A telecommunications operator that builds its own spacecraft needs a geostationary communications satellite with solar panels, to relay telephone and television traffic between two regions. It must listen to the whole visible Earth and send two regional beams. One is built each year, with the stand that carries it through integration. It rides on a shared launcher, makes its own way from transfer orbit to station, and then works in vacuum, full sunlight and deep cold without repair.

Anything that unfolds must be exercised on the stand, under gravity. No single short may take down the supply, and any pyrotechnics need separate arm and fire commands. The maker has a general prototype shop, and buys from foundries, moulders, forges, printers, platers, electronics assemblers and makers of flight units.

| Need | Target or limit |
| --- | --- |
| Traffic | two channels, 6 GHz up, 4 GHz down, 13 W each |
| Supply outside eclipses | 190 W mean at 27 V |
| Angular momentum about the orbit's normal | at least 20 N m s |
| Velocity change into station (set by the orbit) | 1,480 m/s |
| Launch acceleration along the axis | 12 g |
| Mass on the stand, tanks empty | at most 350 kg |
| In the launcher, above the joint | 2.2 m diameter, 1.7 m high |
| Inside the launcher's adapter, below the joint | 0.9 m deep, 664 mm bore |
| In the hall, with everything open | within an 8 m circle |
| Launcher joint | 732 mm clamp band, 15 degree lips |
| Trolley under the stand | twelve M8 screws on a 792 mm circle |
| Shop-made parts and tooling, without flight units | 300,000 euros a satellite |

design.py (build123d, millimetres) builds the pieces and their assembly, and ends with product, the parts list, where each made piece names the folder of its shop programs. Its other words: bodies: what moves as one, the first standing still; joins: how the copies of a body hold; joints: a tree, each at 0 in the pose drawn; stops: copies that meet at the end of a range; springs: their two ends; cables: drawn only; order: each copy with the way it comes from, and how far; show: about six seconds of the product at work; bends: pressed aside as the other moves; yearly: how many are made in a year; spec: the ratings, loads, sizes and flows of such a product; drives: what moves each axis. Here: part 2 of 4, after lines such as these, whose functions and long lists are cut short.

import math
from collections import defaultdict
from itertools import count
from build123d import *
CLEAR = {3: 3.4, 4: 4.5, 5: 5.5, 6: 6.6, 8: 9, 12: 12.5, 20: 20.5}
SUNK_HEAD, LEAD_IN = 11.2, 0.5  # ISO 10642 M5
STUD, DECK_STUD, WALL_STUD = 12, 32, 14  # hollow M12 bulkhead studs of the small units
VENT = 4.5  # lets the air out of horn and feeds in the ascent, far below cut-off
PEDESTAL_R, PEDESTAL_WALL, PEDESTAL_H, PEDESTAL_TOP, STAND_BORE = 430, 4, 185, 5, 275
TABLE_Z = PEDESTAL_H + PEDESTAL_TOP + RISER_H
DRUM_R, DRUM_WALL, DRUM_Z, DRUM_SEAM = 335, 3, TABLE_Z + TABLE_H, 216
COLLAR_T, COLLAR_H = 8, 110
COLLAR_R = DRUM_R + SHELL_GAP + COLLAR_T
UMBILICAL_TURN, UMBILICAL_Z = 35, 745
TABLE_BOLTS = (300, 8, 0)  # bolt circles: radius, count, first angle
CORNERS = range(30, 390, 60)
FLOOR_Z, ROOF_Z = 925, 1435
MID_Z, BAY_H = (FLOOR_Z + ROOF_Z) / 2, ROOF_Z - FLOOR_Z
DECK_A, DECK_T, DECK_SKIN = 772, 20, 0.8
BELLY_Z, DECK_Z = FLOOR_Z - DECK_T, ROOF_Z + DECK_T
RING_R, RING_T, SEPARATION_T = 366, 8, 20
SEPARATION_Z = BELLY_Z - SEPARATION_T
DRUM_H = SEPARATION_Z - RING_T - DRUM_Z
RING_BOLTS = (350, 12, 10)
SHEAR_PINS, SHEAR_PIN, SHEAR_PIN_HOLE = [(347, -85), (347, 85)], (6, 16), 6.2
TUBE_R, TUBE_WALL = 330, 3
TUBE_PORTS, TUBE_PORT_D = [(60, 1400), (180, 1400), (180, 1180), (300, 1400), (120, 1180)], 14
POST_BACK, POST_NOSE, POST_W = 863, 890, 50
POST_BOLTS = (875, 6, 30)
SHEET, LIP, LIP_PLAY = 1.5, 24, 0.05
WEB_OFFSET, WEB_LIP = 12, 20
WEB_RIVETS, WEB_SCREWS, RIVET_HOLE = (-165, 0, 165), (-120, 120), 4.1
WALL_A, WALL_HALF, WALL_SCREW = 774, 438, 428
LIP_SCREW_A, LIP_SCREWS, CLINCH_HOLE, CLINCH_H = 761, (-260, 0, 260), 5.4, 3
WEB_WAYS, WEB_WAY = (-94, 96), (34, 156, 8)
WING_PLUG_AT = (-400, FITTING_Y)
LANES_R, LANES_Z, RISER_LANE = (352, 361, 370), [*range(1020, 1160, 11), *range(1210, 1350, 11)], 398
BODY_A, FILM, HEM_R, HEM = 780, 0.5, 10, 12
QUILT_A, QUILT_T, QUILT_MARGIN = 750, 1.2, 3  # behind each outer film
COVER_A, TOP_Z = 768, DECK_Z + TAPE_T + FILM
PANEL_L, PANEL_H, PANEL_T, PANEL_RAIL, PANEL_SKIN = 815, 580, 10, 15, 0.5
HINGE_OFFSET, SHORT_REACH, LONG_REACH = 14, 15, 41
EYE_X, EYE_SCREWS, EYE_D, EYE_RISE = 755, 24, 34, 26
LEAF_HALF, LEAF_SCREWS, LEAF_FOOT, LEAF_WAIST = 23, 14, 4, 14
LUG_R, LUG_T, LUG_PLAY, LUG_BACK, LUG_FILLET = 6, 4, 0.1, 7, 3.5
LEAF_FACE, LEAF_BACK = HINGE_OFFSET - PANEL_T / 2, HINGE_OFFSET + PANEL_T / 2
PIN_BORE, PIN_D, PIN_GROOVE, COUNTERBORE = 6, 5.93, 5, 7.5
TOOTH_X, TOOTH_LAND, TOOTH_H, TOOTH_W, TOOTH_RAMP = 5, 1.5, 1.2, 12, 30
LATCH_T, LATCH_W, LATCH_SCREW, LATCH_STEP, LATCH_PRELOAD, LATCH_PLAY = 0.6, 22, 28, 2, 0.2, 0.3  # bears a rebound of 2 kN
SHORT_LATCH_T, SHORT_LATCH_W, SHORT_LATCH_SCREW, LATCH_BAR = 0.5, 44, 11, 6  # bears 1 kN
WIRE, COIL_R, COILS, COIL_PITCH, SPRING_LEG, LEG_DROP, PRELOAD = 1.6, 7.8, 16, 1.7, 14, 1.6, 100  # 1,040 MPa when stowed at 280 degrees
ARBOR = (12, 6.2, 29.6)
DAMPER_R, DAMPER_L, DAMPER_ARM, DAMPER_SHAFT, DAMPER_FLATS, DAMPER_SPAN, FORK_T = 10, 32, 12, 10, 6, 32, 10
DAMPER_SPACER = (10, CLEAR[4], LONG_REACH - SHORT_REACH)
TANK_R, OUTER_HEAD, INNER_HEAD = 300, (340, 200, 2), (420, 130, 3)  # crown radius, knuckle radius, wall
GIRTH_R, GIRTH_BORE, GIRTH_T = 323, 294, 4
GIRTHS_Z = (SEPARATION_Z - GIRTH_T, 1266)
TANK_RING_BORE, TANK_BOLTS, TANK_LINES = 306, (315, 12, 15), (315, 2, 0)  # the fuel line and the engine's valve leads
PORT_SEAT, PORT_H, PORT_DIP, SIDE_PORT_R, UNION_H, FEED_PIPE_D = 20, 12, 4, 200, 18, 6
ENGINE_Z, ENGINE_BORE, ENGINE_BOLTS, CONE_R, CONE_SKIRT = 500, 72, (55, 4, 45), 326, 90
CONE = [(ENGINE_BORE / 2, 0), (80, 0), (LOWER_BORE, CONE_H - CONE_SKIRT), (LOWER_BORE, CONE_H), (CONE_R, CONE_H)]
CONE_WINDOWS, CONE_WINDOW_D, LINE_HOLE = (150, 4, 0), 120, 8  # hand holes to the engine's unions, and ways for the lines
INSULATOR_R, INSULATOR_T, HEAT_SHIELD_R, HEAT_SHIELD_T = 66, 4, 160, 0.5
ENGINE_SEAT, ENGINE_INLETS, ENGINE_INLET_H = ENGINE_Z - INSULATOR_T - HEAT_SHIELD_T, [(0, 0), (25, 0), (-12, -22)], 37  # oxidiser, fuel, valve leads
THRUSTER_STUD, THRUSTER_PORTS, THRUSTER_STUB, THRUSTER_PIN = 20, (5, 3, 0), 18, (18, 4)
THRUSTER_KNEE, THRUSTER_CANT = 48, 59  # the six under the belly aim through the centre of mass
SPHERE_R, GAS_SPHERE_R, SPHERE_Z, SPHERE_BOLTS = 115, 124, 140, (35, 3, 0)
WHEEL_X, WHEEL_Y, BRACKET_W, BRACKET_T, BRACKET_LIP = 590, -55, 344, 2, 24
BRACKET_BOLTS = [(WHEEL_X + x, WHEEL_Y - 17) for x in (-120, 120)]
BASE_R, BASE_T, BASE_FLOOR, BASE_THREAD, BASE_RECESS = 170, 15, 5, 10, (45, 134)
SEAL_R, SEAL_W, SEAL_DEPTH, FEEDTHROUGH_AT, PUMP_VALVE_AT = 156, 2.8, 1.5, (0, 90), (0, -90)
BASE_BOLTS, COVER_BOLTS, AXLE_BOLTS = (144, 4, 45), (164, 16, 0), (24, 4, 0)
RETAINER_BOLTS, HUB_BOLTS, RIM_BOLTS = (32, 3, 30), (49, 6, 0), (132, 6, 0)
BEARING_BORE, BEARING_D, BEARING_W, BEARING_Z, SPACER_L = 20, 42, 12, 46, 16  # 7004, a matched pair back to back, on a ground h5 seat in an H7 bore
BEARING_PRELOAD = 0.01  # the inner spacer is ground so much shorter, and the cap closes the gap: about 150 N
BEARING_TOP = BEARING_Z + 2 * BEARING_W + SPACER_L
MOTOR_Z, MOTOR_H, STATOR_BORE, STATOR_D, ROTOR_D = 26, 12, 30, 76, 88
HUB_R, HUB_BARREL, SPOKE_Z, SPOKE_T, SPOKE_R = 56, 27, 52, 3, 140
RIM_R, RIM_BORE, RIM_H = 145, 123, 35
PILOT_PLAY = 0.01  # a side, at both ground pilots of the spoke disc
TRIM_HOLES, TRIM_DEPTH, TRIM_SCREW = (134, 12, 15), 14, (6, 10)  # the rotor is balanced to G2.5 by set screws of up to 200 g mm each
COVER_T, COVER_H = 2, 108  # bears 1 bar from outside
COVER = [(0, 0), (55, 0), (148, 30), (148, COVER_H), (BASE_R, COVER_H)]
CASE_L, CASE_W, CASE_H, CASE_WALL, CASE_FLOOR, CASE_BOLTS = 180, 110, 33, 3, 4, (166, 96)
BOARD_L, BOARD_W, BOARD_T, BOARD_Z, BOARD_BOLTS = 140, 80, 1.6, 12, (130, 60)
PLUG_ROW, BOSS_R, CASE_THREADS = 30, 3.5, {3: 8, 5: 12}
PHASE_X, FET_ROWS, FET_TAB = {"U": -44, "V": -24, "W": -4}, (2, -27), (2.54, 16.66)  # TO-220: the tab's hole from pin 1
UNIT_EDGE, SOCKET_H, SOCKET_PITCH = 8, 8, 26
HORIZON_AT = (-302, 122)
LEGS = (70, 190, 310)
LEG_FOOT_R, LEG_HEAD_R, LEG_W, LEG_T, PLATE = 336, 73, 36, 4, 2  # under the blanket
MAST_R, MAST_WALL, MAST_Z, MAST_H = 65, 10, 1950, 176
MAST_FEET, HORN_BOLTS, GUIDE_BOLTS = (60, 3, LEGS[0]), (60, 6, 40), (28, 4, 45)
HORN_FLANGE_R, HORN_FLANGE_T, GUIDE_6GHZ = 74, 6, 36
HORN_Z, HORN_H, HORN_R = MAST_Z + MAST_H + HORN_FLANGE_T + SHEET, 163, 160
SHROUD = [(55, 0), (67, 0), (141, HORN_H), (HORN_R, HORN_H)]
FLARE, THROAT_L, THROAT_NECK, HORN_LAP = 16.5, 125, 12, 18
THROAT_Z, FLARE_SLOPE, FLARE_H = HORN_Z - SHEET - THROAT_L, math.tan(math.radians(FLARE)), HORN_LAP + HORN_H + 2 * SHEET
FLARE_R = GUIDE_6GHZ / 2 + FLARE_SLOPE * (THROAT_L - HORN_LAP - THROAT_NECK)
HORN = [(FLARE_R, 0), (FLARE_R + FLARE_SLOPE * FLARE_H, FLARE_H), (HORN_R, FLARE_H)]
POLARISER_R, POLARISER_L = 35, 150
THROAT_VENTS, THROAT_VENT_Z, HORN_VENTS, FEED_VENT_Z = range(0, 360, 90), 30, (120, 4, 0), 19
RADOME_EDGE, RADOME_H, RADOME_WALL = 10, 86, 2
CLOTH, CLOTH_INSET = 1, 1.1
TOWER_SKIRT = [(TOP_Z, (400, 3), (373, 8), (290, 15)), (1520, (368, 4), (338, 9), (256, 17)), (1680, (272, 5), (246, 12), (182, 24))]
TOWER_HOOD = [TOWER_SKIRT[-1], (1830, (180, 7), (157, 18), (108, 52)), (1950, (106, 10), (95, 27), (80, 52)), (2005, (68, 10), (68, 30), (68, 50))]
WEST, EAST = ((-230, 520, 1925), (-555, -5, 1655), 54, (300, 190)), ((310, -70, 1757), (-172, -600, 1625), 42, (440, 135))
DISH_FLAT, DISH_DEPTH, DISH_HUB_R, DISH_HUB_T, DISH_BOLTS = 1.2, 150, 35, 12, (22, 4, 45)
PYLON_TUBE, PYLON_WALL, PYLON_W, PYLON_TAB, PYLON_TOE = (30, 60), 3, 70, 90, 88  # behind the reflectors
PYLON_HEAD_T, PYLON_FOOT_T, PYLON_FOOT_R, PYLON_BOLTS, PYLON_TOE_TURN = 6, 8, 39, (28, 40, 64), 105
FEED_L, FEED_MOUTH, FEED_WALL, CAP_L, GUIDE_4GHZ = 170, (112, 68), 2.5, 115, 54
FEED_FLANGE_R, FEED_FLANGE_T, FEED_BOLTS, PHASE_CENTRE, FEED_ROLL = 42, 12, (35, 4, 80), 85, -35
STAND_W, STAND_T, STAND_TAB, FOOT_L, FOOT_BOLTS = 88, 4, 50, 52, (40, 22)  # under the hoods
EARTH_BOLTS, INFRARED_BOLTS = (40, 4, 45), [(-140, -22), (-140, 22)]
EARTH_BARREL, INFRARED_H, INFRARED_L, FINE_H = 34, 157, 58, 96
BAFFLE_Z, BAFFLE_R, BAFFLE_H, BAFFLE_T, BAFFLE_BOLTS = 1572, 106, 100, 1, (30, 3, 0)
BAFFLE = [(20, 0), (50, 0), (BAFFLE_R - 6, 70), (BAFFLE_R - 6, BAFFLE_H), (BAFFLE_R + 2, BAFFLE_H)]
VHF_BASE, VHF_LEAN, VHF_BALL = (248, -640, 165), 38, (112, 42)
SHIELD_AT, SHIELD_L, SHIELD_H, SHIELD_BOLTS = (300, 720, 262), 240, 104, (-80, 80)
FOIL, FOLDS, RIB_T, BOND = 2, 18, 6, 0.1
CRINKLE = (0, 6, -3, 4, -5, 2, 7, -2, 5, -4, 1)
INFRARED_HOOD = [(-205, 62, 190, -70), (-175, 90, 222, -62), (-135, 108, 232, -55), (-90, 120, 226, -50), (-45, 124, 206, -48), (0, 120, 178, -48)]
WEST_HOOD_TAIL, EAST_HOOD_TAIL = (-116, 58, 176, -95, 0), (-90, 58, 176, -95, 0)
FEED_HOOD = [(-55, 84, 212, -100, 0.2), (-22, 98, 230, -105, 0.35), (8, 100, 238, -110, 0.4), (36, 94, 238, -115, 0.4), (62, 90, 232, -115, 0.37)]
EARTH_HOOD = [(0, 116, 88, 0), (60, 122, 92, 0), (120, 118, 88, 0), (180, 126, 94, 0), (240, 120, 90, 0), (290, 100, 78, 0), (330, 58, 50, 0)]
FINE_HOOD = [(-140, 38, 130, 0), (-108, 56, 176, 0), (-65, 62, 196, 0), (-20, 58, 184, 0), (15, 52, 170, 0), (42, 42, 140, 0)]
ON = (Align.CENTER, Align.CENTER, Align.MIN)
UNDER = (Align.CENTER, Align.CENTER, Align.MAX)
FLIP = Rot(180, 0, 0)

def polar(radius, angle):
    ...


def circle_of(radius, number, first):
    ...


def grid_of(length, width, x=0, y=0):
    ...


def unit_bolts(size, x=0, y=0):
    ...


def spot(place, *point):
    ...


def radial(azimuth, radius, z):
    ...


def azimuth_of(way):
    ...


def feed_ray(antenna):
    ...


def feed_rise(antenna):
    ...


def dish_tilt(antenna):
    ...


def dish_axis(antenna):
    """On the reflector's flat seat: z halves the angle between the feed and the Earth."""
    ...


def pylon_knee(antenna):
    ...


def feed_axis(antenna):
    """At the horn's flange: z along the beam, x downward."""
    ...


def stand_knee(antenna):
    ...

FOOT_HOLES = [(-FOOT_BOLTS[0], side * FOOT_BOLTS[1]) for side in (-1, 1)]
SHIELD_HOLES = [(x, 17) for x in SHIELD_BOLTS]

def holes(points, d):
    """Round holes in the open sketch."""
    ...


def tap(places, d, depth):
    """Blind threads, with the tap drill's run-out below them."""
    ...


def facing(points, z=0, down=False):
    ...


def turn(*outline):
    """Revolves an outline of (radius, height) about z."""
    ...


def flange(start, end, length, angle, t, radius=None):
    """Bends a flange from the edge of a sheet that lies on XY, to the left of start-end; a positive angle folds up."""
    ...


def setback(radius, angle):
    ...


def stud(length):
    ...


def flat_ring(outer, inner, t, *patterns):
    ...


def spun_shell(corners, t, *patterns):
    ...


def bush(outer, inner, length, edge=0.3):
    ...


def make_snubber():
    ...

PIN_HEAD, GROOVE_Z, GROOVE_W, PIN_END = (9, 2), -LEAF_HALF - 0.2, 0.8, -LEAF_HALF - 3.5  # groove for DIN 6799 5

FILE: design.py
def make_hinge_pin():
    r, head, top = PIN_D / 2, PIN_HEAD[0] / 2, LEAF_HALF + PIN_HEAD[1]
    with BuildPart() as pin:
        turn((0, PIN_END + 1.8), (1.04, PIN_END), (r - 0.5, PIN_END), (r, PIN_END + 0.5), (r, GROOVE_Z - GROOVE_W), (PIN_GROOVE / 2, GROOVE_Z - GROOVE_W),
             (PIN_GROOVE / 2, GROOVE_Z), (r, GROOVE_Z), (r, LEAF_HALF), (head, LEAF_HALF), (head, top), (0, top))
    return pin.part


def make_spring_arbor():
    return bush(*ARBOR)


COIL_ANGLE = 360 * COILS - 2 * LEG_DROP
COIL_L = COIL_PITCH * COIL_ANGLE / 360


def spring_leg(side):
    """Root and tip of the leg that presses on the fixed (-1) or the moving (1) leaf."""
    root = Vector(*polar(COIL_R, -90 - side * LEG_DROP), side * COIL_L / 2)
    return root, root + Vector(polar(side * SPRING_LEG, -side * LEG_DROP))


def make_hinge_spring():
    with BuildPart() as spring:
        Cylinder(COIL_R + WIRE / 2, COIL_L + WIRE)
        Hole(COIL_R - WIRE / 2)
        for side in (-1, 1):
            root, tip = spring_leg(side)
            with BuildSketch(Plane(root, z_dir=tip - root)):
                Circle(WIRE / 2 - 0.01)
            extrude(amount=SPRING_LEG)
    return spring.part


def make_latch_spring():
    """Its window drops over the other leaf's tooth as the hinge comes open."""
    half = [(TOOTH_X + LATCH_BAR, LATCH_W / 2), (-10, LATCH_W / 2), (-16, LEAF_WAIST / 2), (-LATCH_SCREW - 7, LEAF_WAIST / 2)]
    with BuildPart() as latch:
        with BuildSketch():
            Polygon(*half, *[(x, -y) for x, y in reversed(half)], align=None)
            with Locations((-LATCH_STEP / 2, 0)):
                Rectangle(2 * (TOOTH_X + LATCH_PLAY) + LATCH_STEP, TOOTH_W + 2 * LATCH_PLAY, mode=Mode.SUBTRACT)
            holes([(-LATCH_SCREW, 0)], CLEAR[4])
        extrude(amount=LATCH_T)
    return latch.part


def make_short_latch():
    """For tips and flaps: a frame, which bends along its width since the leaf is short."""
    with BuildPart() as latch:
        with BuildSketch():
            with Locations((-SHORT_REACH, 0)):
                RectangleRounded(SHORT_REACH + TOOTH_X + LATCH_BAR, SHORT_LATCH_W, 4, align=(Align.MIN, Align.CENTER))
            with Locations((-LATCH_STEP / 2, 0)):
                RectangleRounded(2 * (TOOTH_X + LATCH_PLAY) + LATCH_STEP, SHORT_LATCH_W - 2 * LATCH_BAR, 2, mode=Mode.SUBTRACT)
            holes([(-SHORT_LATCH_SCREW, 0)], CLEAR[3])
        extrude(amount=SHORT_LATCH_T)
    return latch.part


def damper_arm(t):
    """A hub on the hinge line, with a foot for one screw in a panel's edge."""
    with BuildPart() as arm:
        with BuildSketch():
            Circle(DAMPER_R)
            Polygon((-SHORT_REACH, -LEAF_BACK), (0, -LEAF_BACK), (0, 0), (-LUG_BACK, 0), (-SHORT_REACH, -LEAF_FACE), align=None)
        extrude(amount=t / 2, both=True)
        with Locations(Pos(0, -HINGE_OFFSET) * Rot(0, 90, 0)):
            CounterBoreHole(CLEAR[4] / 2, COUNTERBORE / 2, SHORT_REACH - LEAF_FOOT)
    return arm.part


def make_damper_fork():
    """Slides over the flats of the damper's shaft as its panel is hung."""
    half = [(-DAMPER_SHAFT / 2 - 0.2, DAMPER_FLATS / 2 + 0.1), (7, DAMPER_FLATS / 2 + 0.1), (DAMPER_R, DAMPER_FLATS / 2 + 1.5)]
    with BuildPart() as fork:
        add(damper_arm(FORK_T))
        with BuildSketch():
            Polygon(*[(x, -y) for x, y in half], *reversed(half), align=None)
        extrude(amount=FORK_T, both=True, mode=Mode.SUBTRACT)
    return fork.part


def make_damper_spacer():
    return bush(*DAMPER_SPACER)


def make_damper_case():
    with BuildPart() as case:
        add(damper_arm(DAMPER_ARM))
        Cylinder(DAMPER_R, DAMPER_L - DAMPER_ARM / 2, align=ON)
        Cylinder(DAMPER_SHAFT / 2 + 0.05, DAMPER_L, align=ON, mode=Mode.SUBTRACT)
    return case.part


def make_damper_shaft():
    with BuildPart() as shaft:
        with Locations((0, 0, 0.1)):
            Cylinder(DAMPER_SHAFT / 2, DAMPER_SPAN + FORK_T / 2 + 2, align=ON)
        with Locations(*[(0, side * DAMPER_FLATS, DAMPER_SPAN) for side in (-1, 1)]):
            Box(DAMPER_SHAFT, DAMPER_FLATS, FORK_T + 0.4, mode=Mode.SUBTRACT)
    return shaft.part


def make_hold_down_eye():
    with BuildPart() as eye:
        with BuildSketch() as outline:
            Rectangle(2 * EYE_SCREWS + 14, LEAF_FOOT, align=(Align.CENTER, Align.MIN))
            Rectangle(EYE_D - 12, EYE_RISE, align=(Align.CENTER, Align.MIN))
            with Locations((0, EYE_RISE)):
                Circle(EYE_D / 2)
            fillet([v for v in outline.vertices() if abs(v.X) < EYE_D / 2 - 1 and 0 < v.Y < EYE_RISE], 4)
            holes([(0, EYE_RISE)], 14)
        extrude(amount=PANEL_T)
        with Locations(*[Pos(side * EYE_SCREWS, 0, PANEL_T / 2) * Rot(90, 0, 0) for side in (-1, 1)]):
            Hole(CLEAR[4] / 2)
    return eye.part


# The apogee stage
def crown_angle(head):
    crown, knuckle, _ = head
    return math.degrees(math.asin((TANK_R - knuckle) / (crown - knuckle)))


def head_depth(head):
    crown, knuckle, _ = head
    return crown - (crown - knuckle) * math.cos(math.radians(crown_angle(head)))


def port_on_dome(head, radius):
    """On the outside of a dome that rises from XY, with z along the normal."""
    crown, _, wall = head
    return Pos(0, 0, head_depth(head) - crown) * Rot(0, math.degrees(math.asin(radius / crown)), 0) * Pos(0, 0, crown + wall)


OUTER_PORT, INNER_PORT = port_on_dome(OUTER_HEAD, 0), port_on_dome(INNER_HEAD, SIDE_PORT_R)


def dome_on_rim(head):
    return Rot(0, 0, 180) * Pos(0, 0, head_depth(head)) * FLIP


def make_tank_dome(head=OUTER_HEAD, port=OUTER_PORT):
    (crown, knuckle, wall), angle, depth = head, crown_angle(head), head_depth(head)
    with BuildPart() as dome:
        with BuildSketch(Plane.XZ):
            with BuildLine():
                for t in (0, wall):
                    CenterArc((0, crown), crown + t, -90, angle)
                    CenterArc((TANK_R - knuckle, depth), knuckle + t, angle - 90, 90 - angle)
                Line((0, 0), (0, -wall))
                Line((TANK_R, depth), (TANK_R + wall, depth))
            make_face()
        revolve(axis=Axis.Z)
        with Locations(dome_on_rim(head).inverse() * port):
            Cylinder(PORT_SEAT / 2, 4 * wall, mode=Mode.SUBTRACT)
    return dome.part


def make_inner_dome():
    return make_tank_dome(INNER_HEAD, INNER_PORT)


def make_girth_ring():
    return flat_ring(GIRTH_R, GIRTH_BORE, GIRTH_T, (TANK_BOLTS, CLEAR[5]), (TANK_LINES, LINE_HOLE))


PORT = (PORT_SEAT - 0.2, STUD, PORT_H + PORT_DIP)


def make_tank_port():
    return bush(*PORT)


def make_engine_cone():
    return spun_shell(CONE, SHEET, (TANK_BOLTS, CLEAR[5]), (TANK_LINES, LINE_HOLE), (ENGINE_BOLTS, CLEAR[5]), (CONE_WINDOWS, CONE_WINDOW_D))


def make_heat_shield():
    return flat_ring(HEAT_SHIELD_R, ENGINE_BORE / 2, HEAT_SHIELD_T, (ENGINE_BOLTS, CLEAR[5]))


# The momentum wheel
def make_wheel_bracket():
    wide, half = BRACKET_W / 2 - 2 * BRACKET_T, BAY_H / 2 - 2 * BRACKET_T
    with BuildPart() as bracket:
        with BuildSketch():
            Rectangle(2 * wide, 2 * half)
            Circle(115, mode=Mode.SUBTRACT)
            holes(circle_of(*BASE_BOLTS), CLEAR[5])
        extrude(amount=BRACKET_T)
        for s in (-1, 1):
            flange((s * (wide - 15), s * half), (s * (15 - wide), s * half), BRACKET_LIP, 90, BRACKET_T)
            flange((s * wide, s * (15 - half)), (s * wide, s * (half - 15)), BRACKET_LIP, 90, BRACKET_T)
        with Locations(*[Pos(x - WHEEL_X, 0, WHEEL_Y - y) * Rot(90, 0, 0) for x, y in BRACKET_BOLTS]):
            Hole(CLEAR[5] / 2)
    return bracket.part


PILOT_D, PILOT_DEPTH = 20, 4


def make_wheel_base():
    with BuildPart() as base:
        add(flat_ring(BASE_R, 0, BASE_T, (COVER_BOLTS, 4)))
        for (inner, outer), depth in ((BASE_RECESS, BASE_T - BASE_FLOOR), ((SEAL_R - SEAL_W / 2, SEAL_R + SEAL_W / 2), SEAL_DEPTH)):
            with BuildSketch(Plane.XY.offset(BASE_T)):
                Circle(outer)
                Circle(inner, mode=Mode.SUBTRACT)
            extrude(amount=-depth, mode=Mode.SUBTRACT)
        with Locations((0, 0, BASE_T)):
            Cylinder(PILOT_D / 2, PILOT_DEPTH, align=UNDER, mode=Mode.SUBTRACT)
            Cone(PILOT_D / 2, PILOT_D / 2 + LEAD_IN, LEAD_IN, align=UNDER, mode=Mode.SUBTRACT)
        with Locations(FEEDTHROUGH_AT, PUMP_VALVE_AT):
            Hole(CLEAR[STUD] / 2)
        tap(facing(circle_of(*AXLE_BOLTS), BASE_T), 4, BASE_THREAD)
        tap(facing(circle_of(*BASE_BOLTS), down=True), 5, BASE_THREAD)
    return base.part


AXLE_FLANGE, AXLE_END, AXLE_THREAD = (30, BASE_T + 4), BEARING_TOP - 0.5, 15
AXLE_PILOT = [(PILOT_D / 2 - 0.53, BASE_T - 3.5), (PILOT_D / 2 - 0.03, BASE_T - 3), (PILOT_D / 2 - 0.03, BASE_T), (AXLE_FLANGE[0], BASE_T)]
AXLE = [AXLE_FLANGE, (18, AXLE_FLANGE[1]), (18, MOTOR_Z), (STATOR_BORE / 2 - 0.02, MOTOR_Z), (STATOR_BORE / 2 - 0.02, MOTOR_Z + MOTOR_H),
        (13, MOTOR_Z + MOTOR_H + 2), (13, BEARING_Z), (BEARING_BORE / 2, BEARING_Z), (BEARING_BORE / 2, AXLE_END - 1), (BEARING_BORE / 2 - 0.5, AXLE_END)]


def make_wheel_axle():
    with BuildPart() as axle:
        turn((0, AXLE_PILOT[0][1]), *AXLE_PILOT, *AXLE, (0, AXLE_END))
        with Locations(*circle_of(*AXLE_BOLTS)):
            Hole(CLEAR[4] / 2)
        tap([Pos(0, 0, AXLE_END)], 6, AXLE_THREAD)
    return axle.part


HUB_END, HUB_LIP, HUB_FACE = BEARING_TOP + 3, 18.5, BEARING_Z + 0.3  # the outer rings stand proud, so the retainer clamps them
HUB_OUTSIDE = [(HUB_R, MOTOR_Z), (HUB_R, SPOKE_Z), (HUB_BARREL - PILOT_PLAY, SPOKE_Z), (HUB_BARREL - PILOT_PLAY, HUB_END - 1), (HUB_BARREL - 1, HUB_END)]
HUB_INSIDE = [(ROTOR_D / 2 + 0.52, MOTOR_Z), (ROTOR_D / 2 + 0.02, MOTOR_Z + 0.5), (ROTOR_D / 2 + 0.02, MOTOR_Z + MOTOR_H), (41, MOTOR_Z + MOTOR_H), (41, HUB_FACE),
              (BEARING_D / 2 + 0.5, HUB_FACE), (BEARING_D / 2, HUB_FACE + 0.5), (BEARING_D / 2, BEARING_TOP), (HUB_LIP, BEARING_TOP), (HUB_LIP, HUB_END)]


def make_wheel_hub():
    with BuildPart() as hub:
        turn(*HUB_OUTSIDE, *reversed(HUB_INSIDE))
        with Locations(*circle_of(*RETAINER_BOLTS)):
            Hole(3 / 2)
        tap(facing(circle_of(*HUB_BOLTS), SPOKE_Z), 4, 11)
    return hub.part


INNER_SPACER, OUTER_SPACER, AXLE_CAP = (26, 20.1, SPACER_L - BEARING_PRELOAD), (41.9, 37, SPACER_L), (26, CLEAR[6], 4)
OIL_STORE = (36.9, 29, SPACER_L - 2)


def make_inner_spacer():
    return bush(*INNER_SPACER)


def make_outer_spacer():
    return bush(*OUTER_SPACER)


def make_axle_cap():
    return bush(*AXLE_CAP)


def make_bearing_retainer():
    return flat_ring(38, HUB_LIP, PLATE, (RETAINER_BOLTS, CLEAR[3]))


def make_spoke_disc(stock=0):
    with BuildPart() as disc:
        with BuildSketch() as spokes:
            Circle(SPOKE_R - PILOT_PLAY + stock)
            Circle(RIM_BORE - 1, mode=Mode.SUBTRACT)
            Circle(HUB_R + 4)
            with PolarLocations(90, RIM_BOLTS[1]):
                Rectangle(80, 24)
            fillet([v for v in spokes.vertices() if math.hypot(v.X, v.Y) < RIM_BORE], 8)
            Circle(HUB_BARREL - stock, mode=Mode.SUBTRACT)
            holes(circle_of(*HUB_BOLTS) + circle_of(*RIM_BOLTS), CLEAR[4])
        extrude(amount=SPOKE_T)
    return disc.part


RIM_INSIDE = [(SPOKE_R + 0.5, 0), (SPOKE_R, 0.5), (SPOKE_R, SPOKE_T), (RIM_BORE, SPOKE_T), (RIM_BORE, RIM_H)]


def make_wheel_rim():
    with BuildPart() as rim:
        turn(*RIM_INSIDE, (RIM_R, RIM_H), (RIM_R, 0))
        tap(facing(circle_of(*RIM_BOLTS), SPOKE_T, down=True), 4, 11)
        tap(facing(circle_of(*TRIM_HOLES), RIM_H), TRIM_SCREW[0], TRIM_DEPTH)
    return rim.part


def make_wheel_cover():
    return spun_shell(COVER, COVER_T, (COVER_BOLTS, CLEAR[4]))


# The boards and their cases
def make_board_case():
    with BuildPart() as case:
        with BuildSketch():
            RectangleRounded(CASE_L, CASE_W, 6)
        extrude(amount=CASE_H)
        with BuildSketch(Plane.XY.offset(CASE_FLOOR)) as room:
            Rectangle(CASE_L - 2 * CASE_WALL, CASE_W - 2 * CASE_WALL)
            with GridLocations(CASE_L, CASE_W, 2, 2):
                Rectangle(28, 28, mode=Mode.SUBTRACT)
            fillet(room.vertices(), 4.5)
        extrude(amount=CASE_H, mode=Mode.SUBTRACT)
        with GridLocations(*BOARD_BOLTS, 2, 2):
            Cylinder(BOSS_R, BOARD_Z, align=ON)
        tap(facing(grid_of(*BOARD_BOLTS), BOARD_Z) + facing(grid_of(*CASE_BOLTS), CASE_H), 3, CASE_THREADS[3])
        tap(facing(grid_of(*CASE_BOLTS), down=True), 5, CASE_THREADS[5])
    return case.part


def make_case_lid():
    with BuildPart() as lid:
        with BuildSketch():
            RectangleRounded(CASE_L, CASE_W, 6)
            holes(grid_of(*CASE_BOLTS), CLEAR[3])
            with Locations((0, PLUG_ROW)):
                RectangleRounded(124, 18, 4, mode=Mode.SUBTRACT)
        extrude(amount=SHEET)
    return lid.part


def bare_board(tabs=()):
    with BuildPart() as board:
        with BuildSketch():
            Rectangle(BOARD_L, BOARD_W)
            holes(grid_of(*BOARD_BOLTS), 3.2)
            holes(tabs, 3.5)
        extrude(amount=BOARD_T)
    return board.part


def make_driver_board():
    return bare_board([(x + FET_TAB[0], y + FET_TAB[1]) for x in PHASE_X.values() for y in FET_ROWS])


def make_fuse_board():
    return bare_board()


# The tower and the receiving horn
LEG_RISE, LEG_RUN = MAST_Z - DECK_Z - LEG_T, LEG_FOOT_R - LEG_HEAD_R
LEG_ANGLE = math.degrees(math.atan2(LEG_RISE, LEG_RUN))
LEG_PLACE = Pos(LEG_FOOT_R, 0, DECK_Z + LEG_T) * Rot(0, 180 + LEG_ANGLE, 0)


def make_tower_leg():
    """A strap along x, from the foot to the head."""
    start, end = setback(LEG_T, LEG_ANGLE), math.hypot(LEG_RISE, LEG_RUN) - setback(2 * LEG_T, LEG_ANGLE)
    half, home = LEG_W / 2, LEG_PLACE.inverse()
    with BuildPart() as leg:
        with BuildSketch():
            Polygon((start, -half), (end, -half), (end, half), (start, half), align=None)
        extrude(amount=LEG_T)
        flange((start, half), (start, -half), 22, -LEG_ANGLE, LEG_T)
        flange((end, -half), (end, half), 19, LEG_ANGLE, LEG_T)
        for radius, z, d in ((RING_BOLTS[0], DECK_Z, CLEAR[5]), (MAST_FEET[0], MAST_Z, CLEAR[4])):
            with Locations(home * Pos(radius, 0, z)):
                Cylinder(d / 2, 3 * LEG_T, mode=Mode.SUBTRACT)
    return leg.part


def make_mast():
    with BuildPart() as mast:
        Cylinder(MAST_R, MAST_H, align=ON)
        Hole(MAST_R - MAST_WALL)
        tap(facing(circle_of(*MAST_FEET), down=True) + facing(circle_of(*HORN_BOLTS), MAST_H), 4, 12)
    return mast.part


LAP_R, LAP_Z, THROAT_PILOT = FLARE_R + (SHEET + BOND / 2) * math.hypot(1, FLARE_SLOPE), THROAT_L - HORN_LAP, MAST_R - MAST_WALL - 0.3
THROAT_OUTSIDE = [(POLARISER_R, 0), (POLARISER_R, 40), (THROAT_PILOT, 105), (THROAT_PILOT, THROAT_L - HORN_FLANGE_T), (HORN_FLANGE_R, THROAT_L - HORN_FLANGE_T), (HORN_FLANGE_R, THROAT_L)]
THROAT_INSIDE = [(LAP_R + FLARE_SLOPE * HORN_LAP, THROAT_L), (LAP_R - FLARE_SLOPE, LAP_Z - 1), (FLARE_R - FLARE_SLOPE, LAP_Z - 1), (GUIDE_6GHZ / 2, THROAT_NECK), (GUIDE_6GHZ / 2, 0)]


def make_horn_throat():
    with BuildPart() as throat:
        turn(*THROAT_OUTSIDE, *THROAT_INSIDE)
        with Locations(*circle_of(*HORN_BOLTS)):
            Hole(CLEAR[4] / 2)
        tap(facing(circle_of(*GUIDE_BOLTS), down=True), 4, 12)
        with Locations(*[radial(a, 0, THROAT_VENT_Z) for a in THROAT_VENTS]):
            Cylinder(VENT / 2, POLARISER_R + 1, align=ON, mode=Mode.SUBTRACT)
    return throat.part


def make_horn_shroud():
    return spun_shell(SHROUD, SHEET, (HORN_BOLTS, CLEAR[4]))


def make_receiving_horn():
    with BuildPart() as horn:
        add(spun_shell(HORN, SHEET, (HORN_VENTS, VENT)))
        split(bisect_by=Plane.XY)
    return horn.part


def make_radome():
    seat = SHROUD[2][0] + 3
    with BuildPart() as radome:
        turn((seat, 0), (HORN_R, 0), (HORN_R, RADOME_EDGE), (8, RADOME_H), (0, RADOME_H), (0, RADOME_H - RADOME_WALL), (7, RADOME_H - RADOME_WALL),
             (HORN_R - RADOME_WALL, RADOME_EDGE - 1.5), (HORN_R - RADOME_WALL, RADOME_WALL), (seat, RADOME_WALL))
    return radome.part


def tent(rows, inset=0):
    """The room under the tower's blanket, which lies on the three legs and sags between them."""
    with BuildPart() as room:
        for z, *folds in rows:
            half = [(r, -a) for r, a in reversed(folds)] + folds
            with BuildSketch(Plane.XY.offset(z - rows[0][0])):
                Polygon(*[polar(r, leg + a) for leg in LEGS for r, a in half], align=None)
                if inset:
                    offset(amount=-inset, kind=Kind.INTERSECTION)
        loft(ruled=True)
    return room.part


def tower_blanket(rows):
    with BuildPart() as blanket:
        add(tent(rows))
        add(tent(rows, CLOTH_INSET), mode=Mode.SUBTRACT)
    return blanket.part


def make_tower_skirt():
    return tower_blanket(TOWER_SKIRT)


def make_tower_hood():
    return tower_blanket(TOWER_HOOD)


# The transmitting antennas
def bowl(antenna, margin=0):
    """The room in front of a reflector's back face, out to a margin beyond its rim."""
    ray, (long, short) = feed_ray(antenna), antenna[3]
    focal, reach = (ray.length - ray.Z) / 2, ray.length + 2 * long
    vertex = (dish_axis(antenna) * Rot(0, 0, antenna[2]) * Pos(0, 0, SHEET)).inverse() * Pos(antenna[1]) * Pos(0, 0, -focal) * Rot(0, 0, azimuth_of(-ray))
    with BuildPart() as paraboloid:
        with BuildSketch(Plane.XZ):
            with BuildLine():
                curve = Bezier((0, 0), (reach / 2, 0), (reach, reach**2 / (4 * focal)))
                Polyline(curve @ 1, (0, (curve @ 1).Y), (0, 0))
            make_face()
        revolve(axis=Axis.Z)
    with BuildPart() as room:
        with BuildSketch():
            Ellipse(long + margin, short + margin)
        extrude(amount=DISH_DEPTH)
        add(vertex * paraboloid.part, mode=Mode.INTERSECT)
    return room.part


def reflector(antenna):
    with BuildPart() as shell:
        add(bowl(antenna))
        add(Pos(0, 0, SHEET) * bowl(antenna, 10), mode=Mode.SUBTRACT)
    return shell.part


def make_west_reflector():
    return reflector(WEST)


def make_east_reflector():
    return reflector(EAST)


def make_reflector_hub():
    return flat_ring(DISH_HUB_R, 0, DISH_HUB_T, (DISH_BOLTS, 4))


def pylon(antenna):
    """A box tube, mitred to the back of its reflector."""
    height = pylon_knee(antenna).Z - DECK_Z - PYLON_FOOT_T
    with BuildPart() as tube:
        with BuildSketch():
            Rectangle(*PYLON_TUBE)
            Rectangle(*[side - 2 * PYLON_WALL for side in PYLON_TUBE], mode=Mode.SUBTRACT)
        extrude(amount=height + 2 * PYLON_TUBE[0])
        split(bisect_by=Plane(Pos(-PYLON_TUBE[0] / 2, 0, height) * Rot(0, -dish_tilt(antenna), 0)), keep=Keep.BOTTOM)
    return tube.part


def make_west_pylon():
    return pylon(WEST)


def make_east_pylon():
    return pylon(EAST)


def make_pylon_foot():
    with BuildPart() as foot:
        with BuildSketch() as outline:
            Circle(PYLON_FOOT_R)
            Rectangle(PYLON_TOE, 2 * PYLON_FOOT_R, align=(Align.MIN, Align.CENTER))
            fillet(outline.vertices().group_by(Axis.X)[-1], 4)
            holes(grid_of(*PYLON_BOLTS), 5)
            holes([(0, 0)], 12)  # vents the tube while it is welded
        extrude(amount=PYLON_FOOT_T)
    return foot.part


def make_pylon_head():
    with BuildPart() as head:
        with BuildSketch():
            Circle(PYLON_W / 2)
            Rectangle(PYLON_TAB, PYLON_W, align=(Align.MIN, Align.CENTER))
            holes(circle_of(*DISH_BOLTS), CLEAR[4])
            holes([(PYLON_TAB - 25, 0)], 12)  # vents the tube in the ascent
        extrude(amount=PYLON_HEAD_T)
    return head.part


def feed_stand(antenna):
    """An upright along x with a foot, and a head that leans the same way."""
    height, half, rise = stand_knee(antenna).Z - DECK_Z, STAND_W / 2, feed_rise(antenna)
    start, end = 2 * STAND_T, height - setback(2 * STAND_T, rise)
    with BuildPart() as upright:
        with BuildSketch():
            Polygon((start, -half), (end, -half), (end, half), (start, half), align=None)
        extrude(amount=STAND_T)
        flange((start, half), (start, -half), FOOT_L - start, 90, STAND_T)
        flange((end, -half), (end, half), STAND_TAB + 38, rise, STAND_T)
        with BuildSketch(Plane(Pos(height, 0) * Rot(0, -rise, 0) * Pos(STAND_TAB, 0) * Rot(0, 0, FEED_ROLL))):
            Circle(GUIDE_4GHZ / 2)
            with Locations(*circle_of(*FEED_BOLTS)):
                Circle(CLEAR[4] / 2)
        with BuildSketch(Plane.YZ):
            with Locations(*[(y, -x) for x, y in FOOT_HOLES]):
                Circle(CLEAR[5] / 2)
        extrude(amount=2 * STAND_T, both=True, mode=Mode.SUBTRACT)
    return upright.part


def make_west_feed_stand():
    return feed_stand(WEST)


def make_east_feed_stand():
    return feed_stand(EAST)


def make_feed_horn(drilled=True):
    with BuildPart() as horn:
        Cylinder(FEED_FLANGE_R, FEED_FLANGE_T, align=ON)
        for wall, mode in ((FEED_WALL, Mode.ADD), (0, Mode.SUBTRACT)):
            throat, mouth = (GUIDE_4GHZ / 2 + wall,) * 2, [r - FEED_WALL + wall for r in FEED_MOUTH]
            for z, radii in ((0, throat), (25, throat), (FEED_L - 20, mouth), (FEED_L - FOIL, mouth)):
                with BuildSketch(Plane.XY.offset(z)):
                    Ellipse(*radii)
            loft(ruled=True, mode=mode)
        fillet(horn.edges().filter_by_position(Axis.Z, FEED_FLANGE_T - 0.1, FEED_FLANGE_T + 0.1).sort_by(SortBy.LENGTH)[-2], 1.5)
        if drilled:
            with Locations(*circle_of(*FEED_BOLTS)):
                Cylinder(4 / 2, FEED_FLANGE_T, align=ON, mode=Mode.SUBTRACT)
            with Locations(radial(-90, 0, FEED_VENT_Z)):
                Cylinder(VENT / 2, FEED_FLANGE_R, align=ON, mode=Mode.SUBTRACT)
    return horn.part


def make_feed_cap():
    with BuildPart() as cap:
        with BuildSketch():
            Ellipse(*[r + 0.2 + FOIL for r in FEED_MOUTH])
        extrude(amount=CAP_L)
        fillet(cap.edges().sort_by(Axis.Z)[-1], FOIL)
        with BuildSketch():
            Ellipse(*[r + 0.2 for r in FEED_MOUTH])
        extrude(amount=CAP_L - FOIL, mode=Mode.SUBTRACT)
    return cap.part


def crumple(rows, axis, rib, shut=(True, True)):
    """Lofts a creased shell along the z of axis, and leaves the rib standing in it; shut says which ends are closed."""
    for wall, mode in ((0, Mode.ADD), (FOIL, Mode.PRIVATE)):
        sections = []
        for row, (station, wide, high, shift, *lean) in enumerate(rows):
            station += wall * ((row == 0 and shut[0]) - (row == len(rows) - 1 and shut[1]))
            points = []
            for fold in range(FOLDS):
                crease = CRINKLE[(fold + 4 * row) % len(CRINKLE)]
                x, y = polar(1, (fold + 0.5) * 360 / FOLDS + CRINKLE[(3 * fold + row) % len(CRINKLE)] / 2)
                full = (abs(x) ** 3 + abs(y) ** 3) ** (-1 / 3)
                x, y = (high + crease - wall) * x * full - shift, (wide + crease - wall) * y * full
                points.append((x, y - sum(lean) * min(x, -shift if y < 0 else 0)))
            with BuildSketch(Plane(axis).offset(station), mode=Mode.PRIVATE) as section:
                Polygon(*points, align=None)
            sections.append(section.sketch)
        room = loft(sections, ruled=True, mode=mode)
    add(room - rib, mode=Mode.SUBTRACT)


def hood_rib(length, width):
    with BuildPart() as rib:
        Box(length, width, 200, align=ON)
    return rib.part


def feed_hood(antenna, tail):
    axis = Pos(0, 0, feed_axis(antenna).position.Z - TOP_Z) * Rot(0, 90 - feed_rise(antenna), 0)
    with BuildPart() as saddle:
        with BuildSketch(Plane(axis).offset((FEED_FLANGE_T - RIB_T) / 2)):
            Rectangle(200, 60, align=(Align.MAX, Align.CENTER))
            Circle(FEED_FLANGE_R + BOND, mode=Mode.SUBTRACT)
        extrude(amount=RIB_T)
    with BuildPart() as hood:
        crumple([tail, *FEED_HOOD], axis, saddle.part, (True, False))
        split(bisect_by=Plane.XY)
    return hood.part


def make_west_feed_hood():
    return feed_hood(WEST, WEST_HOOD_TAIL)


def make_east_feed_hood():
    return feed_hood(EAST, EAST_HOOD_TAIL)


def make_infrared_hood():
    axis = Pos(0, 0, BAFFLE_Z - TOP_Z) * Rot(0, 90, 0)
    with BuildPart() as hood:
        crumple(INFRARED_HOOD, axis, Pos(BAFFLE_SEAT.position.X - INFRARED_L / 2, 0, DECK_Z + INFRARED_H - TOP_Z) * hood_rib(INFRARED_L - 8, RIB_T))
        split(bisect_by=Plane.XY)
        with Locations(axis):
            Cylinder(BAFFLE_R, 3 * FOIL, mode=Mode.SUBTRACT)
    return hood.part


def make_earth_hood():
    with BuildPart() as hood:
        crumple(EARTH_HOOD, Location(), Pos(0, 0, EARTH_HOOD[-1][0] - 20) * flat_ring(EARTH_BARREL + 3, 0, 20), (False, True))
        Hole(EARTH_BARREL + BOND)
    return hood.part


def make_sun_hood():
    with BuildPart() as hood:
        crumple(FINE_HOOD, Rot(0, 0, 90) * Rot(0, 90, 0), Pos(0, 0, DECK_Z + FINE_H - TOP_Z) * hood_rib(RIB_T, 50))
        split(bisect_by=Plane.XY)
        with Locations((50, 0, 62)):
            Box(40, 54, 54, mode=Mode.SUBTRACT)
    return hood.part


def make_baffle():
    return spun_shell(BAFFLE, BAFFLE_T, (BAFFLE_BOLTS, CLEAR[4]))


def make_plume_shield():
    half, low = SHIELD_L / 2, 2 * PLATE
    with BuildPart() as shield:
        with BuildSketch():
            Polygon((-half, low), (half, low), (half, SHIELD_H), (0, SHIELD_H), (-half, 16), align=None)
        extrude(amount=PLATE)
        flange((-half, low), (half, low), 23, 90, PLATE)
        flange((half, SHIELD_H), (0, SHIELD_H), 14, 60, PLATE)
        with Locations(*[Pos(x, 0, z) * Rot(90, 0, 0) for x, z in SHIELD_HOLES]):
            Cylinder(CLEAR[5] / 2, 3 * PLATE, mode=Mode.SUBTRACT)
    return shield.part


TARGET = [(8, 0), (8, 118), (14, 124), (14, 150)]


def make_target_post():
    with BuildPart() as post:
        turn((0, 0), *TARGET, (0, TARGET[-1][1]))
        tap([FLIP], 5, 12)
    return post.part


# Bought units, by their outsides
def sockets(size, on_side=False):
    """Where the cables leave a box: on its top, or on its +y side if it hangs on a wall."""
    row = [(k - (size[3] - 1) / 2) * SOCKET_PITCH for k in range(size[3])]
    return [Pos(x, size[1] / 2, size[2] / 2) * Rot(-90, 0, 0) if on_side else Pos(x, size[1] / 2 - 20, size[2]) for x in row]


def make_unit(size, on_side=False, barrels=()):
    with BuildPart() as unit:
        with BuildSketch():
            RectangleRounded(*size[:2], 4)
        extrude(amount=size[2])
        with BuildSketch(Plane.XY.offset(size[2])):  # the lid's stiffening pockets
            with Locations((0, -14)):
                with GridLocations((size[0] - 12) / 4, 0, 4, 1):
                    Rectangle((size[0] - 12) / 4 - 6, size[1] - 44)
        extrude(amount=-3, mode=Mode.SUBTRACT)
        with Locations(*sockets(size, on_side)):
            Box(20, 10, SOCKET_H, align=ON)
        with Locations(*unit_bolts(size)):
            Cylinder(2 if on_side else 2.5, 12, align=ON, mode=Mode.SUBTRACT)
        for x, y, d in barrels:
            with Locations((x - HORIZON_AT[0], HORIZON_AT[1] - y)):
                Cylinder(d / 2, 9, align=UNDER)
                Cylinder(d / 2 - 4, 9, align=UNDER, mode=Mode.SUBTRACT)
    return unit.part


def make_sphere_tank(radius):
    with BuildPart() as tank:
        with BuildSketch(Plane.XZ):
            with Locations((0, SPHERE_Z)):
                Circle(radius)
            Rectangle(90, SPHERE_Z, align=(Align.CENTER, Align.MIN))
            Rectangle(44, SPHERE_Z + radius + 25, align=(Align.CENTER, Align.MIN))
            split(bisect_by=Plane.YZ)
        revolve(axis=Axis.Z)
        with Locations(*circle_of(*SPHERE_BOLTS)):
            Cylinder(2.5, 12, align=ON, mode=Mode.SUBTRACT)
    return tank.part


def nozzle(body, throat, mouth, wall):
    """Revolves a valve block and chamber, and the bell that runs from throat to mouth."""
    belly = (0.35 * throat[0] + 0.65 * mouth[0], (throat[1] + mouth[1]) / 2)
    inner = [(r - wall, z) for r, z in (mouth, belly, throat)]
    with BuildSketch(Plane.XZ) as section:
        with BuildLine():
            Polyline(inner[-1], (0, throat[1]), *body, throat)
            ThreePointArc(throat, belly, mouth)
            Line(mouth, inner[0])
            ThreePointArc(*inner)
        make_face()
    revolve(section.sketch, Axis.Z)

def make_apogee_engine():
    with BuildPart() as engine:
        nozzle([(0, -25), (35, -25), (35, 0), (66, 0), (66, 14), (36, 14), (36, 90)], (14, 125), (125, 420), 3)
        with Locations(*circle_of(*ENGINE_BOLTS)):
            Cylinder(2.5, 14, align=ON, mode=Mode.SUBTRACT)
        with Locations(*ENGINE_INLETS):
            Cylinder(7, ENGINE_INLET_H, align=UNDER)
    return engine.part


def make_thruster(cant, shield):
    """Its stud carries a weld stub for each propellant and the valve's socket; shield is the offset and radius of its heat shield."""
    with BuildPart() as chamber:
        nozzle([(0, 0), (15, 0), (15, 14)], (10, 22), (44, 62), 2)
    with BuildPart() as thruster:
        turn((0, 0), (24, 0), (24, 32), (12, THRUSTER_KNEE), (0, THRUSTER_KNEE))
        with Locations((0, 0, THRUSTER_KNEE)):
            Sphere(17)
            add(chamber.part, rotation=(0, cant, 0))
        with Locations((shield[0], 0, 8)):
            Cylinder(shield[1], 0.8, align=ON)
        Cylinder(THRUSTER_STUD / 2, DECK_STUD, align=UNDER)
        for port, d in zip(circle_of(*THRUSTER_PORTS), (4, 4, 6)):
            with Locations(port):
                Cylinder(d / 2, DECK_STUD + THRUSTER_STUB, align=UNDER)
        if cant:
            with Locations((THRUSTER_PIN[0], 0)):
                Cylinder(THRUSTER_PIN[1] / 2, 8, align=UNDER)
    return thruster.part


def make_tank_union():
    with BuildPart() as union:
        add(make_nut(FEED_PIPE_D, 17, UNION_H))
        stud(PORT_H)
        Hole(FEED_PIPE_D / 2)
    return union.part


def make_round_plug(radius, height, stud_length=0):
    with BuildPart() as plug:
        Cylinder(radius, height, align=ON)
        chamfer(plug.edges().sort_by(Axis.Z)[-1], 1.5)
        if stud_length:
            stud(stud_length)
    return plug.part


def make_block(length, width, height):
    with BuildPart() as block:
        Box(length, width, height, align=ON)
    return block.part


def make_heater():
    with BuildPart() as heater:
        Box(160, 100, 1, align=ON)
        Cylinder(8, SOCKET_H, align=ON)
    return heater.part


def make_gas_jet():
    with BuildPart() as jet:
        Box(36, 30, 32, align=ON)
        with Locations(*[Pos(side * 18, 0, 20) * Rot(0, side * 90, 0) for side in (-1, 1)]):
            Cone(3, 8, 18, align=ON)
            Cone(1, 7, 18, align=ON, mode=Mode.SUBTRACT)
        stud(DECK_STUD)
    return jet.part


def make_earth_sensor():
    with BuildPart() as sensor:
        Box(104, 104, 210, align=ON)
        fillet(sensor.edges().filter_by(Axis.Z), 12)
        Cylinder(EARTH_BARREL, 336, align=ON)
        with Locations((0, 0, 336)):
            Cylinder(30, 30, align=UNDER, mode=Mode.SUBTRACT)
        with Locations(*circle_of(*EARTH_BOLTS)):
            Cylinder(2.5, 12, align=ON, mode=Mode.SUBTRACT)
    return sensor.part


BAFFLE_SEAT = Pos(-BAFFLE_H - 9, 0, BAFFLE_Z - DECK_Z) * Rot(0, 90, 0)


def make_infrared_sensor():
    with BuildPart() as sensor:
        with Locations((BAFFLE_SEAT.position.X, 0)):
            Box(INFRARED_L, 80, INFRARED_H, align=(Align.MAX, Align.CENTER, Align.MIN))
        fillet(sensor.edges().filter_by(Axis.X).group_by(Axis.Z)[-1], 25)
        with Locations(BAFFLE_SEAT):
            Cylinder(19.5, 10, align=ON)
            with Locations(*circle_of(*BAFFLE_BOLTS)):
                Cylinder(2, 12, align=UNDER, mode=Mode.SUBTRACT)
        with Locations(*INFRARED_BOLTS):
            Cylinder(2.5, 12, align=ON, mode=Mode.SUBTRACT)
    return sensor.part


def make_fine_sun_sensor():
    with BuildPart() as sensor:
        Box(54, 60, FINE_H, align=ON)
        with Locations((27, 0, 66)):
            Box(4, 30, 3, mode=Mode.SUBTRACT)
            Box(4, 3, 30, mode=Mode.SUBTRACT)
        stud(DECK_STUD)
    return sensor.part


def make_sun_sensor():
    with BuildPart() as sensor:
        turn((0, 0), (25, 0), (25, 70), (18, 84), (18, 112), (12, 118), (0, 118))
        stud(DECK_STUD)
    return sensor.part


WHIP_SEAT = Pos(0, 0, VHF_BALL[0]) * Rot(0, VHF_LEAN, 0) * Pos(0, 0, VHF_BALL[1] + 4)


def make_vhf_base():
    with BuildPart() as base:
        Cylinder(25, VHF_BALL[0], align=ON)
        with Locations((0, 0, VHF_BALL[0])):
            Sphere(VHF_BALL[1], rotation=(0, 0, 180))
        with Locations(WHIP_SEAT):
            Cylinder(11, 20, align=UNDER)
            Cylinder(3, 12, align=UNDER, mode=Mode.SUBTRACT)
        stud(DECK_STUD)
    return base.part


def make_vhf_whip():
    with BuildPart() as whip:
        turn((0, -10), (3, -10), (3, 0), (7, 0), (7, 100), (17, 108), (17, 170), (5, 180), (5, 230), (0, 230))
    return whip.part


def make_polariser(flange_r, body_r, length, bore, bolts):
    with BuildPart() as polariser:
        Cylinder(flange_r, 6, align=UNDER)
        Cylinder(body_r, length, align=UNDER)
        Cylinder(bore / 2, length - 6, align=UNDER, mode=Mode.SUBTRACT)
        with Locations(*circle_of(*bolts)):
            Hole(CLEAR[4] / 2)
    return polariser.part


def make_bulkhead_plug(length, width, height):
    with BuildPart() as plug:
        with BuildSketch():
            RectangleRounded(length, width, width / 4)
        extrude(amount=height)
        stud(WALL_STUD)
    return plug.part


def make_cord_cutter():
    with BuildPart() as cutter:
        add(Pos(-WALL_SCREW - WING_PLUG_AT[0], 0) * Rot(0, 0, 180) * make_snubber())
        stud(WALL_STUD)
        with Locations(Pos(-22, 0, 13) * Rot(90, 0, 0)):
            Hole(2)  # for the cord
    return cutter.part


def make_panel_plug():
    with BuildPart() as plug:
        Box(24, 9, SOCKET_H, align=ON)
    return plug.part


# Standard parts
def make_screw(d, length, head="cap"):
    across, high = {"cap": {3: (5.5, 3), 4: (7, 4), 5: (8.5, 5), 6: (10, 6), 8: (13, 8)},
                    "button": {3: (5.7, 1.65), 4: (7.6, 2.2), 5: (9.5, 2.75), 6: (10.5, 3.3)}, "sunk": {5: (SUNK_HEAD, 0)}}[head][d]
    r = across / 2
    crown = {"cap": [(d / 2, 0), (r, 0), (r, high)], "button": [(d / 2, 0), (r, 0), (0.9 * r, 0.4 * high), (0.45 * r, high)], "sunk": [(d / 2, d / 2 - r), (r, 0)]}[head]
    with BuildPart() as screw:
        turn((0, -length), (d / 2, -length), *crown, (0, high))
        with BuildSketch(Plane.XY.offset(high)):
            RegularPolygon(0.36 * d, 6)
        extrude(amount=-0.35 * d, mode=Mode.SUBTRACT)
    return screw.part


def make_nut(d, flats, height):
    with BuildPart() as nut:
        with BuildSketch():
            RegularPolygon(flats / 2, 6, major_radius=False)
            Circle(d / 2, mode=Mode.SUBTRACT)
        extrude(amount=height)
    return nut.part


def make_clinch_nut():
    with BuildPart() as nut:
        Cylinder(4, CLINCH_H, align=ON)
        Cylinder(CLINCH_HOLE / 2, 1.4, align=UNDER)
        Hole(4 / 2)
    return nut.part


def make_rivet():
    grip = TUBE_WALL + SHEET
    with BuildPart() as rivet:
        turn((0, 2.4), (2.3, 1.6), (3.5, 0), (2, 0), (2, -grip), (3.5, -grip), (2.3, -grip - 1.6), (0, -grip - 2.4))
    return rivet.part


def make_e_clip():
    with BuildPart() as clip:
        with BuildSketch():
            Circle(5.5)
            Circle(PIN_GROOVE / 2, mode=Mode.SUBTRACT)
            Rectangle(6, 4.1, align=(Align.MIN, Align.CENTER), mode=Mode.SUBTRACT)
        extrude(amount=0.7)
    return clip.part


def make_grommet():
    r, lip = TUBE_PORT_D / 2, -TUBE_WALL - 0.15
    with BuildPart() as grommet:
        turn((4.5, 2), (r + 3, 2), (r + 3, 0), (r, 0), (r, lip), (r + 0.7, lip), (r + 0.7, lip - 1), (r - 0.5, -6), (4.5, -6))
    return grommet.part


def make_web_grommet():
    with BuildPart() as grommet:
        for grow, z, length, mode in ((2.5, 0, 2, Mode.ADD), (-BOND / 2, -5, 5, Mode.ADD), (-2, -5, 7, Mode.SUBTRACT)):
            with BuildSketch(Plane.XY.offset(z)):
                RectangleRounded(WEB_WAY[0] + 2 * grow, WEB_WAY[1] + 2 * grow, WEB_WAY[2] + grow)
            extrude(amount=length, mode=mode)
    return grommet.part


def make_set_screw(d, length):
    with BuildPart() as screw:
        Cylinder(d / 2, length, align=UNDER)
        with BuildSketch():
            RegularPolygon(d / 4, 6, major_radius=False)
        extrude(amount=-d / 2, mode=Mode.SUBTRACT)
    return screw.part


def make_o_ring():
    with BuildPart() as seal:
        Torus(SEAL_R, 1)
    return seal.part


# Where each copy sits, what it is joined to, and when it goes in
PLACES, BODIES = defaultdict(list), {"body": []}
ORDER, JOINS, JOINTS, STOPS, SPRINGS, BENDS, CABLES = [], [], [], [], [], [], []
UP, DOWN = (0, 0, 1), (0, 0, -1)


def xyz(vector):
    return [round(v, 4) + 0.0 for v in vector]


def heading(place, way=UP):
    return xyz(spot(place, *way) - place.position)


def fit(steps, piece, places, way=UP, travel=60, body="body", then=None):
    """Adds copies of a piece, each coming in along its own way; those that come the same way share a step.
    then lists further moves, from its place outward."""
    names, by_way = [], defaultdict(list)
    for place in places if isinstance(places, list) else [places]:
        PLACES[piece].append(place)
        names.append(f"{piece}-{len(PLACES[piece])}")
        if then:
            steps.append({"put": names[-1:], "path": [heading(place, Vector(way) * travel), *[heading(place, move) for move in then]]})
        else:
            by_way[tuple(heading(place, way))].append(names[-1])
    BODIES.setdefault(body, []).extend(names)
    steps += [{"put": same, "from": list(source), "travel": travel} for source, same in by_way.items()]
    return names if isinstance(places, list) else names[0]


def install(steps, name, group, way=UP, travel=100):
    ORDER.append({"group": name, "steps": group})
    steps.append({"put": ["@" + name], "from": list(way), "travel": travel})


def join(how, first, *others):
    JOINS.extend([other, first, how] for other in others)


def over(place, points, z=0, down=False):
    return [place * p for p in facing(points, z, down)]


def fit_on_stud(steps, piece, places, wall, nut="Stud nut", travel=20, then=None):
    names = fit(steps, piece, places)
    fit(steps, nut, [place * Pos(0, 0, -wall) * FLIP for place in places], travel=travel, then=then)
    return names


def level(z, azimuth=0):
    return Pos(0, 0, z) * Rot(0, 0, azimuth)


def fit_blanket(steps, kind, place, tapes, way=UP, travel=60):
    group = []
    layers = fit(group, f"{kind} quilt", place * level(-QUILT_T if way == UP else FILM))
    film = fit(group, f"{kind} blanket", place, way)
    join("glue", film, layers)
    install(steps, film.lower(), group, heading(place, way), travel)
    join("glue", film, *tapes)
    return film


UMBILICAL = radial(DRUM_SEAM + UMBILICAL_TURN, DRUM_R, UMBILICAL_Z)


def build_stand():
    wall = fit(ORDER, "Pedestal wall", level(0, 90))
    top = fit(ORDER, "Pedestal top", level(PEDESTAL_H))
    join("weld", top, wall, fit(ORDER, "Riser ring", level(PEDESTAL_H + PEDESTAL_TOP)))  # all welds are TIG
    join("weld", wall, fit(ORDER, "Pedestal foot", level(0), DOWN))
    fit(ORDER, "Table plate", level(TABLE_Z))
    steps = []
    drum = fit(steps, "Drum", level(DRUM_Z, DRUM_SEAM))
    foot, collar = fit(steps, "Drum foot", level(DRUM_Z), DOWN), fit(steps, "Drum collar", level(DRUM_Z, DRUM_SEAM), DOWN, 140)
    lip = fit(steps, "Drum flange", level(SEPARATION_Z) * FLIP, DOWN)
    join("weld", drum, foot, collar, lip, fit(steps, "Seam strap", radial(DRUM_SEAM, DRUM_R, DRUM_Z + (DRUM_H + COLLAR_H) / 2)))
    join("weld", collar, fit(steps, "Collar strap", radial(DRUM_SEAM, COLLAR_R, DRUM_Z + COLLAR_H / 2)))
    join("press", lip, *fit(steps, "Shear pin", facing([polar(*pin) for pin in SHEAR_PINS], SEPARATION_Z - RING_T)))
    install(ORDER, "drum", steps)
    fit(ORDER, "Screw M8x45", facing(circle_of(*TABLE_BOLTS), DRUM_Z + RING_T))
    fit_on_stud(ORDER, "Umbilical socket", [UMBILICAL], DRUM_WALL + 0.12)


def sandwich(steps, deck, z):
    under = fit(steps, f"{deck} skin", level(z))
    core = fit(steps, f"{deck} core", level(z + DECK_SKIN))
    join("glue", core, under, fit(steps, f"{deck} skin", level(z + DECK_T - DECK_SKIN)))


# Each tank: its girth ring's height, the way it comes from, and the rims of its outer and inner dome
TANKS = {"oxidiser": (GIRTHS_Z[0], DOWN, level(GIRTHS_Z[0]) * FLIP, level(GIRTHS_Z[0] + GIRTH_T, TUBE_PORTS[4][0])),
         "fuel": (GIRTHS_Z[1], UP, level(GIRTHS_Z[1] + GIRTH_T, TUBE_PORTS[3][0]), level(GIRTHS_Z[1]) * FLIP)}


def build_tank(steps, name):
    z, way, outer, inner = TANKS[name]
    group, ports = [], [outer * OUTER_PORT, inner * INNER_PORT]
    girth = fit(group, "Girth ring", level(z))
    for piece, head, rim, port in zip(("Tank dome", "Inner dome"), (OUTER_HEAD, INNER_HEAD), (outer, inner), ports):
        join("weld", fit(group, piece, rim * dome_on_rim(head), DOWN), girth, fit(group, "Tank port", port * level(-PORT_DIP)))
    fit(group, "Tank union", [port * level(PORT_H) for port in ports])
    install(steps, f"{name} tank", group, way, 400)


def build_structure(steps):
    sandwich(steps, "Lower", BELLY_Z)
    group, web_places = [], [level(MID_Z, a) * Pos(0, WEB_OFFSET) * Rot(90, 0, 0) for a in CORNERS]
    tube = fit(group, "Thrust tube", level(FLOOR_Z))
    join("weld", tube, fit(group, "Tank ring", level(GIRTHS_Z[1] - RING_T), UP, 200))
    for way, z in ((DOWN, FLOOR_Z), (UP, ROOF_Z - RING_T)):
        join("weld", tube, fit(group, "Tube ring", level(z), way))  # all three on the sides that bear nothing
    join("snap", tube, *fit(group, "Grommet", [radial(a, TUBE_R, z) for a, z in TUBE_PORTS], travel=15))
    webs = fit(group, "Web", web_places, (1, 0, 0))
    fit(group, "Rivet", [radial(a, TUBE_R + SHEET, MID_Z + y) for a in CORNERS for y in WEB_RIVETS])
    for web, place in zip(webs, web_places):
        join("glue", web, *fit(group, "Web grommet", over(place, [(LANES_R[1], y) for y in WEB_WAYS], 0, True), travel=15))
    build_tank(group, "fuel")
    fit(group, "Screw M5x12", facing(circle_of(*TANK_BOLTS), GIRTHS_Z[1] + GIRTH_T))
    install(steps, "thrust tube", group, travel=160)
    join("glue", "Lower skin-2", *webs)
    ring = fit(steps, "Separation ring", level(SEPARATION_Z), DOWN, 120)
    fit(steps, "Sunk screw M5x50", facing(circle_of(*RING_BOLTS), SEPARATION_Z, True))
    join("glue", ring, *fit(steps, "Line bush", facing(circle_of(*TANK_LINES), SEPARATION_Z), DOWN))
    fit(steps, "Corner post", [level(MID_Z, a) * Pos(POST_BOLTS[0], 0) for a in CORNERS], (1, 0, 0))
    fit(steps, "Button screw M6x35", facing(circle_of(*POST_BOLTS), BELLY_Z, True))
    fit(steps, "Button screw M4x10", [radial(a, POST_BACK - SHEET, MID_Z + y) * FLIP for a in CORNERS for y in WEB_SCREWS])


ENGINE = level(ENGINE_SEAT) * FLIP


def build_engine(steps):
    group = []
    fit(group, "Apogee engine", ENGINE, DOWN)
    fit(group, "Heat shield", level(ENGINE_SEAT))
    fit(group, "Engine insulator", level(ENGINE_Z - INSULATOR_T))
    fit(group, "Engine cone", level(ENGINE_Z + SHEET))
    fit(group, "Screw M5x16", facing(circle_of(*ENGINE_BOLTS), ENGINE_Z + SHEET))
    build_tank(steps, "oxidiser")
    install(steps, "engine", group, DOWN, 320)
    fit(steps, "Screw M5x16", facing(circle_of(*TANK_BOLTS), GIRTHS_Z[0] - SHEET, True))


WHEEL = Pos(WHEEL_X, WHEEL_Y, MID_Z) * Rot(-90, 0, 0)
FEEDTHROUGH = WHEEL * Pos(*FEEDTHROUGH_AT) * FLIP
